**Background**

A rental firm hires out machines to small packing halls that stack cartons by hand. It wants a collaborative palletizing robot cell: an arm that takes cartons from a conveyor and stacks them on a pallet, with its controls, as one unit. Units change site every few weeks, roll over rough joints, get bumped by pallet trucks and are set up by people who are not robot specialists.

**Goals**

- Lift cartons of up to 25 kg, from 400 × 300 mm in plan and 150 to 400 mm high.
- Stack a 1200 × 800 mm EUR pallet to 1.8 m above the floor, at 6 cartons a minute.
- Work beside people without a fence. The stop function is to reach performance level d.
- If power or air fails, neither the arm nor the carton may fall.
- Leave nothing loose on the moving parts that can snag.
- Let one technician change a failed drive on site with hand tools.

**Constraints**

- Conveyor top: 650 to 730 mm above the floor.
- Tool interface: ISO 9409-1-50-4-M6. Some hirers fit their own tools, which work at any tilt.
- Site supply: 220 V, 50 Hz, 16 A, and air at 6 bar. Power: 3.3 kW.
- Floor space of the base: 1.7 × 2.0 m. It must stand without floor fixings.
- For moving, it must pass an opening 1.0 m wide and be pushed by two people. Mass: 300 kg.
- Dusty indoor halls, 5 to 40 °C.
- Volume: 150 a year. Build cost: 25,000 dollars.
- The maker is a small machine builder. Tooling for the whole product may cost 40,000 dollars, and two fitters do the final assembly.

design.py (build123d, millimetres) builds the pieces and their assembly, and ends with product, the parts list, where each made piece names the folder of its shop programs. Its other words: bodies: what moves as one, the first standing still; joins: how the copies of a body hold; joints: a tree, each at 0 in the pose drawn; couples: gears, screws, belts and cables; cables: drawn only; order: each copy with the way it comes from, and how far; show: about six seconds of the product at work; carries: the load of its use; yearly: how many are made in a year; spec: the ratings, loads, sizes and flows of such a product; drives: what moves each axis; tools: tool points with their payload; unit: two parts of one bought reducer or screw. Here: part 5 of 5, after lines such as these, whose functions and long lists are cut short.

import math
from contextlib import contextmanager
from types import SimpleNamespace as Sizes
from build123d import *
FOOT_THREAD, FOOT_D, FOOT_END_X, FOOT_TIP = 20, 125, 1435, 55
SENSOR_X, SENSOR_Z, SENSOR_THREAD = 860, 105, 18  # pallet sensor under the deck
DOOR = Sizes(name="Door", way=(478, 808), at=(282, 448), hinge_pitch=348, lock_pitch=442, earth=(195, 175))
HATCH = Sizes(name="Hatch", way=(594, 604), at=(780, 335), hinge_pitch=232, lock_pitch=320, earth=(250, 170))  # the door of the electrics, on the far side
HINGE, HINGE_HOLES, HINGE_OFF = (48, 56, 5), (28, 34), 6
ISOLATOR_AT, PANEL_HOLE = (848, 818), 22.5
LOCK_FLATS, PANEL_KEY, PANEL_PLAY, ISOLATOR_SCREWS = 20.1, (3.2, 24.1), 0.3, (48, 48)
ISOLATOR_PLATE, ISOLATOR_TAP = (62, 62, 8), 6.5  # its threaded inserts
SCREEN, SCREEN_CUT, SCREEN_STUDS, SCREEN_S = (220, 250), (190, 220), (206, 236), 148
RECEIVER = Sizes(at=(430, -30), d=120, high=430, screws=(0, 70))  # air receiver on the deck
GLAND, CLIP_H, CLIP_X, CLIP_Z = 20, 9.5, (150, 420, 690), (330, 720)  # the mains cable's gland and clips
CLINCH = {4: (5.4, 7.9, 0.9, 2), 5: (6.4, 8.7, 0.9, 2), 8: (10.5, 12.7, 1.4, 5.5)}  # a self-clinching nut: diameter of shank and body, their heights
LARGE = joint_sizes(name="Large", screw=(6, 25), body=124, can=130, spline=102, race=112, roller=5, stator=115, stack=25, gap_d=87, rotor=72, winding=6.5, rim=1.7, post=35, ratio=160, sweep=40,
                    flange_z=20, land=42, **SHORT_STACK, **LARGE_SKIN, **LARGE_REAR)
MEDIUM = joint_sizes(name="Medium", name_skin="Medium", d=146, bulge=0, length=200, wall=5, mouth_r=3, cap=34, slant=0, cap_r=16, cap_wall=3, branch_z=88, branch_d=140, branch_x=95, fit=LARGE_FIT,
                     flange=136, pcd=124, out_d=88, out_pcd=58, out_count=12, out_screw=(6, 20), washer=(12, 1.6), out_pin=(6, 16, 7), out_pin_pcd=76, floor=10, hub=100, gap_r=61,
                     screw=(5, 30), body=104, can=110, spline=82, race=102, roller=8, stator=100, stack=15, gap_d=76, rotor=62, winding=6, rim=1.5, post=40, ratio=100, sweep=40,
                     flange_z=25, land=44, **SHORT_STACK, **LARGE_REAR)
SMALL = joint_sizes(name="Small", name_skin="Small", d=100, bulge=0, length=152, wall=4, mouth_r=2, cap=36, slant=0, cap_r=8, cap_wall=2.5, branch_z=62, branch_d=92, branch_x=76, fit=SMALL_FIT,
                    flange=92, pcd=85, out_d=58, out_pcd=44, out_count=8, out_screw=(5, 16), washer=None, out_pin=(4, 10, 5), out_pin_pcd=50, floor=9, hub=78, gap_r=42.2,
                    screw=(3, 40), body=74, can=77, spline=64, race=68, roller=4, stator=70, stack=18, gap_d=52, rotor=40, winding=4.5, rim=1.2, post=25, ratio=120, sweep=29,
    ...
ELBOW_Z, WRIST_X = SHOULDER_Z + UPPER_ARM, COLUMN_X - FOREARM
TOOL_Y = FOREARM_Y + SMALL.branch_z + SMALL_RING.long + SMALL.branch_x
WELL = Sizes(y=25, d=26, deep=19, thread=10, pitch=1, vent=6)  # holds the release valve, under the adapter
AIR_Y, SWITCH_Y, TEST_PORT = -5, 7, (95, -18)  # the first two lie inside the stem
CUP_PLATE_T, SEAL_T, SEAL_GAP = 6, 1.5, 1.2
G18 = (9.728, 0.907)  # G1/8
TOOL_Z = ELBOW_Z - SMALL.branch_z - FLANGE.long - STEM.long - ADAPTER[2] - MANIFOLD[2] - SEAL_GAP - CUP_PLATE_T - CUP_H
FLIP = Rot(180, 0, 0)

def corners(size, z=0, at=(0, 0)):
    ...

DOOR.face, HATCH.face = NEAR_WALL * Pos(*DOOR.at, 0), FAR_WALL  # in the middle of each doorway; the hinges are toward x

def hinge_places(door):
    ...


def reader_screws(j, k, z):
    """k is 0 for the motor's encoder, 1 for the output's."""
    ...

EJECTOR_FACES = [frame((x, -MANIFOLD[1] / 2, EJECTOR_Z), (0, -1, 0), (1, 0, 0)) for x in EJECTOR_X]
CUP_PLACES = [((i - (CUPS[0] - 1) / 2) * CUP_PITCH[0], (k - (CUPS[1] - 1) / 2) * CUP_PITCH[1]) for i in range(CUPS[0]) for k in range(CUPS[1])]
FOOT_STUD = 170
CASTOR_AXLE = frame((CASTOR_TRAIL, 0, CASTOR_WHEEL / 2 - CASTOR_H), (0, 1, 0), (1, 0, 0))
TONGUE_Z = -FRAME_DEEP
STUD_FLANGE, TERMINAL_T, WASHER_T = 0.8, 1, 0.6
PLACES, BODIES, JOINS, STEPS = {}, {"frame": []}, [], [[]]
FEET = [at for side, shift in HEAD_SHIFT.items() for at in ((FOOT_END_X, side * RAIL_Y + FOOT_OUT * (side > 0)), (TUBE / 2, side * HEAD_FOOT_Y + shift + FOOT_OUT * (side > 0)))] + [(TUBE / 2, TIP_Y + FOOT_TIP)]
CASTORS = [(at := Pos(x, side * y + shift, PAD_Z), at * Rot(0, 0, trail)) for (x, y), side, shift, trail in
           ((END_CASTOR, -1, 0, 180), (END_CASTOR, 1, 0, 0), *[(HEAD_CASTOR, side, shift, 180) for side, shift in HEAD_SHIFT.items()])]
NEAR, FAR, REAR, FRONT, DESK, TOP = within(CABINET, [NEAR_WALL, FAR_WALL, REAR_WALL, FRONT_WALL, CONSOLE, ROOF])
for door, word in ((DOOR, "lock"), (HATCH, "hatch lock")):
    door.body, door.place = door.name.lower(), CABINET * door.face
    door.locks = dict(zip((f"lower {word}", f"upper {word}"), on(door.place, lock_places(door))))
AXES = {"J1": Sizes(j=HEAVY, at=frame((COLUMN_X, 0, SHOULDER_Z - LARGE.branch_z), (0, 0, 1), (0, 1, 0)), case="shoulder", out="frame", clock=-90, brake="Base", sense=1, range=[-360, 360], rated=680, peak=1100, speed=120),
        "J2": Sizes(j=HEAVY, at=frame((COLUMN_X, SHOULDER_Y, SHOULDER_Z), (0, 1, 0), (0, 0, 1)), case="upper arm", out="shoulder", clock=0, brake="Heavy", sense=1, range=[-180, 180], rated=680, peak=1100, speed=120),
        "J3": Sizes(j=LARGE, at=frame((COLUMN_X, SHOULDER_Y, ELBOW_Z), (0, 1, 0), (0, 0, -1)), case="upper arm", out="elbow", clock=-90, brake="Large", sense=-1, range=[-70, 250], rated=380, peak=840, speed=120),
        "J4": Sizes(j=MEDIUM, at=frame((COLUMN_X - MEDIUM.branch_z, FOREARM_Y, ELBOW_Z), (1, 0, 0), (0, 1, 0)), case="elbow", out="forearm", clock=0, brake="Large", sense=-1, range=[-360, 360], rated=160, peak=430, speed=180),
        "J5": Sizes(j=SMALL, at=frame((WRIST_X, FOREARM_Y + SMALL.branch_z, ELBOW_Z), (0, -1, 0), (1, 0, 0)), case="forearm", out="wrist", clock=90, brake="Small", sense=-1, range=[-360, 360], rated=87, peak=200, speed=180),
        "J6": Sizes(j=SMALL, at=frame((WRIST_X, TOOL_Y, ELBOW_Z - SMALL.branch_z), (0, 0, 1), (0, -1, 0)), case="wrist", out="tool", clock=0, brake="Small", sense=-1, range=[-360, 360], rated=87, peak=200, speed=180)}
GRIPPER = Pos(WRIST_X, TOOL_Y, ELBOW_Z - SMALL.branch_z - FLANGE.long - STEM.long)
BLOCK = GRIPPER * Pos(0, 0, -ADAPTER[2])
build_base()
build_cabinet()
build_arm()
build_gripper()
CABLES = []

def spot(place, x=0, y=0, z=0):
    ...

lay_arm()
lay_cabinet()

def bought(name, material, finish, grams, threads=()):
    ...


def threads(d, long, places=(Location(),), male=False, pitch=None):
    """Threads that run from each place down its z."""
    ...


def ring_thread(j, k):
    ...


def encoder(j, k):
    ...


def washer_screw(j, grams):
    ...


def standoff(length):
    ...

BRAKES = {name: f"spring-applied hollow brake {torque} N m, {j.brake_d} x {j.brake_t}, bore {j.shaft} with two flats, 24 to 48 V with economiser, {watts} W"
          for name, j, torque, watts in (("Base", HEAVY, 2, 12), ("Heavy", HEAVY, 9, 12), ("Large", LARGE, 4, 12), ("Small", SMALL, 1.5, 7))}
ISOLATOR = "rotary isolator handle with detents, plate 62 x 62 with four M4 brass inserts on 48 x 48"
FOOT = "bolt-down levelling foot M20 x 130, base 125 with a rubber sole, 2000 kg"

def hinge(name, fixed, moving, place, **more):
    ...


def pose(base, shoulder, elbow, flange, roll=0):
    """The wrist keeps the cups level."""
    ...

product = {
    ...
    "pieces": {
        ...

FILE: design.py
        "Small tube seal": bought("rotary shaft seal 18 x 24 x 3, FKM", "rubber FKM", "brown rubber", 1),
        "Base brake": bought(BRAKES["Base"], "mild steel S235", "zinc steel", 620, threads(2.5, 5, reader_screws(LARGE, 0, LARGE.brake_z))),
        "Base brake disc": bought(BRAKES["Base"], "steel hub, disc with linings", "black steel", 130),
        "Heavy brake": bought(BRAKES["Heavy"], "mild steel S235", "zinc steel", 620, threads(2.5, 5, reader_screws(LARGE, 0, LARGE.brake_z))),
        "Heavy brake disc": bought(BRAKES["Heavy"], "steel hub, disc with linings", "black steel", 130),
        "Large brake": bought(BRAKES["Large"], "mild steel S235", "zinc steel", 620, threads(2.5, 5, reader_screws(LARGE, 0, LARGE.brake_z))),
        "Large brake disc": bought(BRAKES["Large"], "steel hub, disc with linings", "black steel", 130),
        "Large rotor bearing outer": bought("ball bearing 6808-2Z, 40 x 52 x 7", "bearing steel", "ground steel", 20),
        "Large rotor bearing inner": bought("ball bearing 6808-2Z, 40 x 52 x 7", "bearing steel", "ground steel", 10),
        "Large tube bearing outer": bought("ball bearing 6706-2Z, 30 x 37 x 4", "bearing steel", "ground steel", 5),
        "Large tube bearing inner": bought("ball bearing 6706-2Z, 30 x 37 x 4", "bearing steel", "ground steel", 3),
        "Large motor encoder ring": bought(encoder(LARGE, 0), "steel with a magnetic rim", "black steel", 70, ring_thread(LARGE, 0)),
        "Large motor encoder reader": bought(encoder(LARGE, 0), "potted circuit board", "green plastic", 5),
        "Large output encoder ring": bought(encoder(LARGE, 1), "steel with a magnetic rim", "black steel", 40, ring_thread(LARGE, 1)),
        "Large output encoder reader": bought(encoder(LARGE, 1), "potted circuit board", "green plastic", 5),
        "Small brake": bought(BRAKES["Small"], "mild steel S235", "zinc steel", 210, threads(2.5, 5, reader_screws(SMALL, 0, SMALL.brake_z))),
        "Small brake disc": bought(BRAKES["Small"], "steel hub, disc with linings", "black steel", 50),
        "Small rotor bearing outer": bought("ball bearing 6805-2Z, 25 x 37 x 7", "bearing steel", "ground steel", 13),
        "Small rotor bearing inner": bought("ball bearing 6805-2Z, 25 x 37 x 7", "bearing steel", "ground steel", 7),
        "Small tube bearing outer": bought("ball bearing 6803-2Z, 17 x 26 x 5", "bearing steel", "ground steel", 5),
        "Small tube bearing inner": bought("ball bearing 6803-2Z, 17 x 26 x 5", "bearing steel", "ground steel", 2),
        "Small motor encoder ring": bought(encoder(SMALL, 0), "steel with a magnetic rim", "black steel", 28, ring_thread(SMALL, 0)),
        "Small motor encoder reader": bought(encoder(SMALL, 0), "potted circuit board", "green plastic", 5),
        "Small output encoder ring": bought(encoder(SMALL, 1), "steel with a magnetic rim", "black steel", 18, ring_thread(SMALL, 1)),
        "Small output encoder reader": bought(encoder(SMALL, 1), "potted circuit board", "green plastic", 5),
        "Gap pad": bought("thermal gap pad 44 x 14 x 2.5, 6 W/mK, tacky", "silicone", "grey rubber", 4),
        "Large power plug": bought("XT60 board socket with its plug and a side-exit hood, 30 A, peak 60", "PA6", "yellow plastic", 9),
        "Large motor plug": bought("three-pole bullet board socket with its plug and a side-exit hood, 45 A, peak 90", "PA6", "yellow plastic", 12),
        "Small power plug": bought("XT30 board socket with its plug and a side-exit hood, 15 A, peak 30", "PA6", "yellow plastic", 3),
        "Small motor plug": bought("MR30 board socket with its plug and a side-exit hood, 15 A, peak 30", "PA6", "yellow plastic", 4),
        "Bus plug": bought("JST GH board socket with its latching plug, 8 poles", "PA6", "white plastic", 0.5),
        "Bus terminator": bought("JST GH board socket, 8 poles, with a terminating plug of 120 ohm for CAN", "PA6", "white plastic", 0.5),
        "Tool plug": bought("JST GH board socket with its latching plug, 5 poles", "PA6", "white plastic", 0.3),
        "Encoder plug": bought("JST GH board socket with its latching plug, 4 poles", "PA6", "white plastic", 0.3),
        "Brake plug": bought("JST GH board socket with its latching plug, 2 poles", "PA6", "white plastic", 0.2),
        "Large harness bush": bought("slit multi-hole grommet for a 30 hole in 1.6 board", "rubber EPDM", "black rubber", 3),
        "Small harness bush": bought("slit multi-hole grommet for an 18 hole in 1.6 board", "rubber EPDM", "black rubber", 1.2),
        "Hose swivel": bought("push-in rotary elbow on ball bearings for 6 mm hose, 10 bar, 500 rpm", "brass", "nickel", 14),
        "Fuse holder": bought("in-line holder with a mini blade fuse, 15 A 58 V", "PA6", "black plastic", 4),
        "Standoff M3x8": standoff(8),
        "Standoff M3x20": standoff(20),
        "Standoff M3x25": standoff(25),
        "Standoff M3x35": standoff(35),
        "Standoff M3x40": standoff(40),
        "Foot base": bought(FOOT, "cast iron", "black paint", 970),
        "Foot pad": bought(FOOT, "rubber NBR", "black rubber", 45),
        "Foot stud": bought(FOOT, "steel", "zinc steel", 400, threads(FOOT_THREAD, FOOT_STUD - 54, [Pos(0, 0, FOOT_STUD)], True)),
        "Lock nut M20": {"bought": "ISO4035 M20"},
        "Castor plate": bought("swivel castor, top plate 100 x 85, 80 x 30 polyurethane, 120 kg", "steel", "zinc steel", 230),
        "Castor fork": bought("swivel castor, top plate 100 x 85, 80 x 30 polyurethane, 120 kg", "steel", "zinc steel", 250),
        "Castor wheel": bought("swivel castor, top plate 100 x 85, 80 x 30 polyurethane, 120 kg", "polyurethane on nylon", "black plastic", 150),
        "Photo eye": bought("photoelectric sensor M18, diffuse, 24 V 20 mA", "brass", "nickel", 45, threads(SENSOR_THREAD, 40, male=True, pitch=1)),
        "Sensor nut": bought("sensor nut M18 x 1", "brass", "nickel", 7, threads(SENSOR_THREAD, 4, [Pos(0, 0, 4)], pitch=1)),
        "Deck grommet": bought("rubber grommet for a 20 hole in 3 plate", "rubber EPDM", "black rubber", 3),
        "Roof grommet": bought("rubber grommet for a 20 hole in 1.5 sheet", "rubber EPDM", "black rubber", 2),
        "Clinch nut M4": {"bought": "CLINCH M4"},
        "Clinch nut M5": {"bought": "CLINCH M5"},
        "Clinch nut M8": bought("self-clinching nut M8 for a 10.5 hole", "steel", "zinc steel", 4, threads(8, sum(CLINCH[8][2:]), [Pos(0, 0, CLINCH[8][3])])),
        "Column grommet": bought("rubber grommet for a 50 hole in 6 plate", "rubber EPDM", "black rubber", 10),
        "Cable clip": bought("adhesive cable clip for 10 mm cable", "PA6", "white plastic", 2),
        "Hose union": bought("push-in rotary union for 6 mm hose", "PBT-GF30", "grey plastic", 4),
        "Earth stud": bought("weld stud ISO 13918 PT M5 x 10", "mild steel S235", "copper", 1.7, threads(5, 10 - STUD_FLANGE, [Pos(0, 0, 10)], True)),
        "Gland nut": bought("gland lock nut M20 x 1.5", "PA6", "black plastic", 2, threads(GLAND, 6, [Pos(0, 0, 6)], pitch=1.5)),
        "Filter fan": bought("snap-in filter fan 134 x 134, 24 V 4 W, with mat", "ABS", "#c9cacc plastic", 330),
        "Filter grille": bought("snap-in filter grille 134 x 134, with mat", "ABS", "#c9cacc plastic", 130),
        "Isolator plate": bought(ISOLATOR, "PA6", "#e01010 plastic", 35, threads(4, ISOLATOR_TAP, [at * FLIP for at in corners(ISOLATOR_SCREWS)])),
        "Isolator handle": bought(ISOLATOR, "PA6", "#e01010 plastic", 28),
        "Isolator switch": bought("isolator switch body, 2 poles and an earth terminal, 25 A 250 V, finger-safe, with a four-hole flange", "PA6", "grey plastic", 130),
        "Screen case": bought("touchscreen panel 10.4 inch, 24 V 12 W", "PC-ABS", "#38393b plastic", 1300, threads(4, 10, corners(SCREEN_STUDS), True)),
        "Screen glass": bought("touchscreen panel 10.4 inch, 24 V 12 W", "glass", "#050505 plastic", 130),
        "Blue button": bought("lit push button 22 mm, blue, 24 V, 1 NO", "stainless steel", "stainless steel", 28, threads(22, 20, male=True, pitch=1)),
        "Blue lens": bought("lit push button 22 mm, blue, 24 V, 1 NO", "PC", "#2018d0 plastic", 2),
        "Cyan button": bought("lit push button 22 mm, cyan, 24 V, 1 NO", "stainless steel", "stainless steel", 28, threads(22, 20, male=True, pitch=1)),
        "Cyan lens": bought("lit push button 22 mm, cyan, 24 V, 1 NO", "PC", "#18a8c0 plastic", 2),
        "Green button": bought("lit push button 22 mm, green, 24 V, 1 NO", "stainless steel", "stainless steel", 28, threads(22, 20, male=True, pitch=1)),
        "Green lens": bought("lit push button 22 mm, green, 24 V, 1 NO", "PC", "#8ccc20 plastic", 2),
        "Stop button": bought("emergency stop button 22 mm with locating lug, 40 mm head, twist release, 2 NC, one-piece body", "PA6", "#e01010 plastic", 55, threads(22, 20, male=True, pitch=1)),
        "Release switch": bought("key switch 22 mm with locating lug, spring return, 24 V, 2 NO", "PA6", "black plastic", 45, threads(22, 20, male=True, pitch=1)),
        "Panel nut": bought("panel nut M22 x 1", "brass", "nickel", 8, threads(22, 4, [Pos(0, 0, 4)], pitch=1)),
        "Mains gland": bought("cable gland M20 x 1.5 with cord grip, for 6 to 12 mm cable", "PA6", "black plastic", 12, threads(GLAND, 14, male=True, pitch=1.5)),
        "Air inlet": bought("bulkhead air inlet G3/8 to 8 mm hose, M22 x 1", "brass", "nickel", 60, threads(22, 14, male=True, pitch=1)),
        "Service socket": bought("circular panel socket M22, 12 poles, for the teach pendant or the guards", "PA6", "black plastic", 20, threads(22, 18, male=True, pitch=1)),
        "Filter regulator": bought("air filter regulator with shut-off and gauge, 10 bar", "aluminium", "grey paint", 420, threads(5, 10, [at * FLIP for at in corners((30, 0))])),
        "Air receiver": bought("air receiver 4 l, 10 bar, with non-return valve, safety valve, drain and pressure switch 24 V", "aluminium", "blue paint", 2300, threads(8, 14, [at * FLIP for at in corners(RECEIVER.screws)])),
        "Solenoid valve": bought("solenoid valve 3/2, latching, 24 V 3 W, 8 bar", "aluminium", "aluminium", 190, threads(5, 10, [at * FLIP for at in corners((30, 0))])),
        "Lamp plug": bought("hole plug 25", "PA6", "#6a6b6e plastic", 2),
        "Spare plug": bought("hole plug 20", "PA6", "#c9cacc plastic", 1.5),
        "48 V supply": bought("enclosed power supply 220 V to 48 V, 62 A, 3 kW, 150 % for 5 s, with two fans and a terminal cover", "aluminium", "aluminium", 4000),
        "Controller": bought("robot controller, 24 V 40 W, CAN and 16 inputs and outputs", "aluminium", "black paint", 1500),
        "Brake shunt": bought("braking shunt with resistor, 54 V 200 W", "aluminium", "aluminium", 600),
        "Mains filter": bought("mains filter 250 V 20 A, finger-safe terminals", "aluminium", "zinc steel", 450),
        "Precharge resistor": bought("wirewound resistor in an aluminium case, 4.7 ohm 50 W, with covered terminals", "aluminium", "aluminium", 70),
        "Mounting rail": bought("top-hat rail 35 x 7.5, EN 60715, 460 long", "steel", "zinc steel", 150),
        "Terminal block": bought("rail terminal block with two 32 A fuses, 8 ways, 63 A, clip-on", "PA6", "grey plastic", 150),
        "Contactor": bought("DC contactor 48 V 63 A, coil 24 V, mirror contact, clip-on", "PA6", "white plastic", 380),
        "Precharge relay": bought("DC relay 60 V 16 A, coil 24 V, mirror contact, clip-on", "PA6", "white plastic", 110),
        "Bus terminal": bought("rail terminal block, 8 ways, 6 A, with a screen clamp and 120 ohm for CAN, clip-on", "PA6", "grey plastic", 50),
        "Safety relay": bought("programmable safety relay, PL d category 3, 24 V, 6 two-channel inputs, delayed outputs, speed and zone monitoring over CANopen Safety, clip-on", "PA6", "yellow plastic", 200),
        "24 V supply": bought("rail power supply 220 V to 24 V, 10 A, 240 W, clip-on", "PA6", "grey plastic", 800),
        "Fuse block": bought("rail fuse block 24 V, 5 ways: one of 4 A and four of 2 A, clip-on", "PA6", "grey plastic", 100),
        "Breaker": bought("circuit breaker C16, 2 poles, 250 V, clip-on", "PA6", "white plastic", 230),
        "Earth block": bought("rail earth terminal block, 6 ways, 6 mm2, clip-on", "PA6", "green plastic", 90),
        "Earth terminal": bought("ring terminal M5 for 4 mm2, earth", "copper", "tin", 2),
        "Toothed washer": bought("toothed lock washer DIN 6797 A 5.3", "spring steel", "zinc steel", 0.25),
        "Door pull": bought("snap-in recessed pull 32 x 88", "ABS", "black plastic", 12),
        "Lock housing": bought("quarter-turn cabinet lock M22 with two flats, double-bit key insert", "zinc", "chrome", 35, threads(22, 16, male=True, pitch=1)),
        "Lock insert": bought("quarter-turn cabinet lock M22 with two flats, double-bit key insert", "zinc", "chrome", 18, threads(5, 10, [Pos(0, 0, TONGUE_Z - 3.8) * FLIP])),
        "Lock tongue": bought("cabinet lock tongue 42, square 8", "steel", "zinc steel", 26),
        "Wall leaf": bought("surface hinge 48 x 56, die-cast, 180 degrees", "zinc", "chrome", 55),
        "Door leaf": bought("surface hinge 48 x 56, die-cast, 180 degrees", "zinc", "chrome", 50),
        "Ejector": bought("multi-stage vacuum ejector cartridge 14 with a 12 nose, 6 bar, 60 l/min, -80 kPa, with seals and silencer", "PA6", "light grey plastic", 14),
        "Non-return valve": bought("press-in vacuum non-return valve 8, opens at 2 kPa", "brass", "brass", 1.5),
        "Release valve": bought("cartridge solenoid valve 2/2, normally closed, M10 x 1, 3 mm seat, 24 V 2 W", "stainless steel", "stainless steel", 30, threads(WELL.thread, 7, male=True, pitch=WELL.pitch)),
        "Tool coupler": bought("M8 snap-in cable plug and socket, 4 poles, 24 V", "PA6", "black plastic", 8),
        "Port plug": bought("screw plug G1/8 with seal", "brass", "nickel", 7, threads(G18[0], 7, male=True, pitch=G18[1])),
        "Vacuum switch": bought("miniature vacuum switch M5, 24 V", "stainless steel", "stainless steel", 6, threads(5, 5, male=True)),
        "Air fitting": bought("push-in fitting M6 for 6 mm hose, round body with inner hexagon", "brass", "nickel", 6, threads(6, 5, male=True)),
        "Cup nipple": bought("bellows suction cup 38 mm, 1.5 folds, silicone, G1/8 male, with check valve", "aluminium", "aluminium", 5, threads(G18[0], CUP_PLATE_T, [Pos(0, 0, CUP_PLATE_T)], True, G18[1])),
        "Bellows cup": bought("bellows suction cup 38 mm, 1.5 folds, silicone, G1/8 male, with check valve", "silicone", "#4a4b4d rubber", 10),
        "Dowel 8x24": {"bought": "ISO2338 8x24"},
        "Dowel 8x16": {"bought": "ISO2338 8x16"},
        "Dowel 6x16": {"bought": "ISO2338 6x16"},
        "Dowel 6x14": {"bought": "ISO2338 6x14"},
        "Dowel 4x10": {"bought": "ISO2338 4x10"},
        "Dowel 3x16": {"bought": "ISO2338 3x16"},
        "Dowel 3x8": {"bought": "ISO2338 3x8"},
        "Spring pin": bought("slotted spring pin ISO 8752 6 x 10", "spring steel", "blackened steel", 1.4),
        "Nut M4": {"bought": "ISO4032 M4"},
        "Nut M5": {"bought": "ISO4032 M5"},
        "Button screw M3x8": {"bought": "ISO7380 M3x8", "finish": "stainless steel"},
        "Button screw M4x6": {"bought": "ISO7380 M4x6", "finish": "blackened steel"},
        "Button screw M4x10": {"bought": "ISO7380 M4x10", "finish": "stainless steel"},
        "Button screw M5x10": {"bought": "ISO7380 M5x10", "finish": "stainless steel"},
        "Button screw M8x16": {"bought": "ISO7380 M8x16", "finish": "stainless steel"},
        "Screw M2.5x8": {"bought": "ISO4762 M2.5x8"},
        "Screw M2.5x10": {"bought": "ISO4762 M2.5x10"},
        "Screw M3x30": {"bought": "ISO4762 M3x30"},
        "Screw M3x40": {"bought": "ISO4762 M3x40"},
        "Screw M4x8": {"bought": "ISO4762 M4x8"},
        "Screw M4x35": {"bought": "ISO4762 M4x35"},
        "Screw M4x40": {"bought": "ISO4762 M4x40"},
        "Screw M4x45": {"bought": "ISO4762 M4x45"},
        "Screw M5x8": {"bought": "ISO4762 M5x8"},
        "Screw M5x16": {"bought": "ISO4762 M5x16"},
        "Screw M5x30": {"bought": "ISO4762 M5x30"},
        "Screw M6x16": {"bought": "ISO4762 M6x16"},
        "Screw M6x20": {"bought": "ISO4762 M6x20"},
        "Screw M6x25": {"bought": "ISO4762 M6x25"},
        "Screw M6x70": {"bought": "ISO4762 M6x70"},
        "Screw M8x12": {"bought": "ISO4762 M8x12"},
        "Screw M8x14": {"bought": "ISO4762 M8x14"},
        "Screw M10x25": {"bought": "ISO4762 M10x25"},
        "Screw M10x35": {"bought": "ISO4762 M10x35"},
        "Screw M12x25": {"bought": "ISO4762 M12x25"},
        "Screw M16x30": {"bought": "ISO4762 M16x30"},
        "Washer screw M6x20": washer_screw(MEDIUM, 7.5),
        "Washer screw M8x25": washer_screw(LARGE, 17),
        "Set screw M2.5x4": {"bought": "ISO4026 M2.5x4"},
        "Sunk screw M3x10": {"bought": "ISO10642 M3x10"},
        "Sunk screw M4x16": {"bought": "ISO10642 M4x16", "finish": "stainless steel"},
        "Sunk screw M5x12": {"bought": "ISO10642 M5x12", "finish": "blackened steel"},
        "Sunk screw M5x16": {"bought": "ISO10642 M5x16", "finish": "zinc steel"},
        "Sunk screw M5x20": {"bought": "ISO10642 M5x20", "finish": "blackened steel"},
        "Sunk screw M6x20": {"bought": "ISO10642 M6x20", "finish": "zinc steel"},
        "Sunk screw M6x30": {"bought": "ISO10642 M6x30", "finish": "zinc steel"},
        "Sunk screw M10x25": {"bought": "ISO10642 M10x25", "finish": "blackened steel"},
    },
    "bodies": BODIES,
    # A clinch nut holds by the sheet that it displaces into its groove
    "joins": JOINS,
    # J1 to J6 have their whole travel. In the cell the safety relay keeps J2 within +100 and -140, the gripper off the arm and the cabinet, the tool under 2 m/s,
    # and, on the side without the outrigger, within 900 of the column. Even stretched out there at 2 m/s, 25 kg tip with 750 + 140 N m against 1280 that hold.
    # Each foot has a rubber sole and takes an M12 floor anchor, which keeps the taught places through a hard stop.
    "joints": [*[hinge(name, *(a.out, a.case)[:: a.sense], a.at, range=a.range) for name, a in AXES.items()],
               *[hinge(name + " rotor", a.case, name + " rotor", a.at) for name, a in AXES.items()],
               *[hinge(d.body, "frame", d.body, d.place * Pos(*hinge_places(d)[1], HINGE_OFF) * Rot(-90, 0, 0), range=[0, 170], after={lock: 90 for lock in d.locks}, holds_by="hand") for d in (DOOR, HATCH)],
               hinge("isolator", "frame", "isolator", NEAR * Pos(*ISOLATOR_AT, 0), range=[0, 90], holds_by=["Isolator handle-1", "Isolator plate-1"]),
               *[hinge(lock, d.body, lock, at, range=[0, 90], holds_by=[BODIES[lock][1], *d.frame]) for d in (DOOR, HATCH) for lock, at in d.locks.items()],
               *[hinge(f"swivel {k}", "frame", f"swivel {k}", swivel) for k, (_, swivel) in enumerate(CASTORS, 1)],
               *[hinge(f"wheel {k}", f"swivel {k}", f"wheel {k}", swivel * CASTOR_AXLE) for k, (_, swivel) in enumerate(CASTORS, 1)]],
    "couples": [{"follows": name + " rotor", "drive": name, "ratio": a.sense * a.j.ratio, "between": a.gear, "unit": True} for name, a in AXES.items()],

    # The brakes hold 240 N m at J1, which carries no weight, 1080 at J2, 640 at J3, 400 at J4 and 180 at the wrist: more than the load, less than gears and dowels bear.
    # About an outer row, across the narrow side, the cups resist 24 N m: a 25 kg carton peels at 6.4 m/s2 if it is 300 high, and at 4.8 if 400.
    # The controller keeps moves and stop ramps to 3 m/s2, and J1's brake alone stops the carton at 3.5.
    "drives": [{"joint": name, "by": a.motor, "rated": a.rated, "peak": a.peak, "speed": a.speed, "brake": True} for name, a in AXES.items()],
    "tools": [{"on": "Cup plate-1", "at": [WRIST_X, TOOL_Y, TOOL_Z], "payload_kg": 25}],
    # Mains, 220 V 16 A: gland, isolator, breaker, filter, then both supplies, whose cables carry an earth core.
    # Earth: the mains cable's third core by the isolator's earth terminal to the earth block, and from there a lead each to backplate, cabinet, door, hatch and column, which is bolted to the base on bare faces.
    # 48 V 62 A, 93 A for 5 s, from the large supply: two contactors in series in the plus, then the terminal block with the braking shunt and two 32 A fuses, each for an orange pair of 4 mm2.
    # Precharge: the safety relay closes the first contactor and the precharge relay, and 4.7 ohm fill the boards' 3.4 mF (10 A at most, 16 ms); 0.3 s later the second contactor closes on under 1 V.
    # One pair passes J1 and feeds J2 alone. The other feeds J1 and J3, and from J3's board, behind a 15 A fuse under its cap, 1.5 mm2 go on to J4, J5 and J6.
    # The controller plans each move to 3 kW in all and to the fuses; the motors' currents, below, flow only between board and motor.
    # The grey bus cable (24 V, CAN, feed, two enable lines and a screen) starts on the bus terminal and ends in J6's terminator. It has no ground core: the screen meets each board by 1 Mohm,
    # and the 24 V go back by the orange pairs to the terminal block, the one place where the minus of both supplies meet.
    # Each joint's board drives its motor (black, three cores; 38 A, peak 70, at J1 and J2; 25 A, peak 55, at J3 and J4; 10 A, peak 24, at the wrist) and its brake (red; from 48 V or from 24 V),
    # and reads both absolute encoders (grey) on 3.3 V. A second controller on it checks speed and current by itself. J6's board also takes the vacuum switch and drives the release valve (24 V).
    # The safety relay has two-channel inputs for the stop button, the pendant's stop and enabling switch, the guard socket (scanner or light curtain) and the release key.
    # On a stop the drives brake along a ramp; after 0.8 s the relay drops both contactors, the precharge relay and the enable lines, which cut the gate drivers and the brakes' current in hardware.
    # With the contactors open, the release key gives the enable lines back, and the pendant opens one brake at a time on 24 V, so that the arm can be pushed off a person.
    # In the joints the lines are loose, fine-stranded FEP cores, gripped by a bush at each board and free to twist from there down the cable tube and the next link.
    # The hose parts at a swivel on every bush, so that each length lies on one link and no joint twists it.
    # Air, 6 bar: inlet, filter regulator, receiver, latching valve, the blue hose through all six joints and the stem, two ejectors. At -70 kPa on the bellows' mean diameter of 31.5 the cups hold 980 N.
    # Four non-return valves keep the vacuum when air or power fails, and the receiver runs the ejectors while the carton is set down; only the release valve, with current, lets it go.
    "cables": CABLES,
    # Base, outrigger, column and cabinet are coated after welding and before bought parts go on
    "order": STEPS[0],
    "show": [{"move": pose(0, -35, -10, -180), "seconds": 1.3}, {"move": pose(0, -10, -5, -180), "seconds": 0.6}, {"move": pose(80, -10, -5, 0, 20), "seconds": 1.2},
             {"move": pose(95, -50, -15, 180), "seconds": 1.3}, {"move": pose(95, -15, -5, 180), "seconds": 0.6}, {"move": pose(0, 0, 0, 0), "seconds": 1.2}],
    "carries": [{"on": ["Cup plate-1"], "newtons": 250}],
    "spec": {"grams": 300000, "size": [None, FEET[3][1] - FEET[-1][1] + FOOT_D, None], "volts": 220, "watts": 3300, "mates": [["Tool flange-1", "PCD 50"]],
             "flows": [{"of": "air", "bar": bar, "in": list(start), "out": list(spot(BLOCK * EJECTOR_FACES[0], z=-2)), "bore": 1.5} for bar, start in ((6, spot(BLOCK, 0, AIR_Y, 12)), (0.8, spot(GRIPPER, *CUP_PLACES[0], TOOL_Z - GRIPPER.position.Z + 5)))]},
}
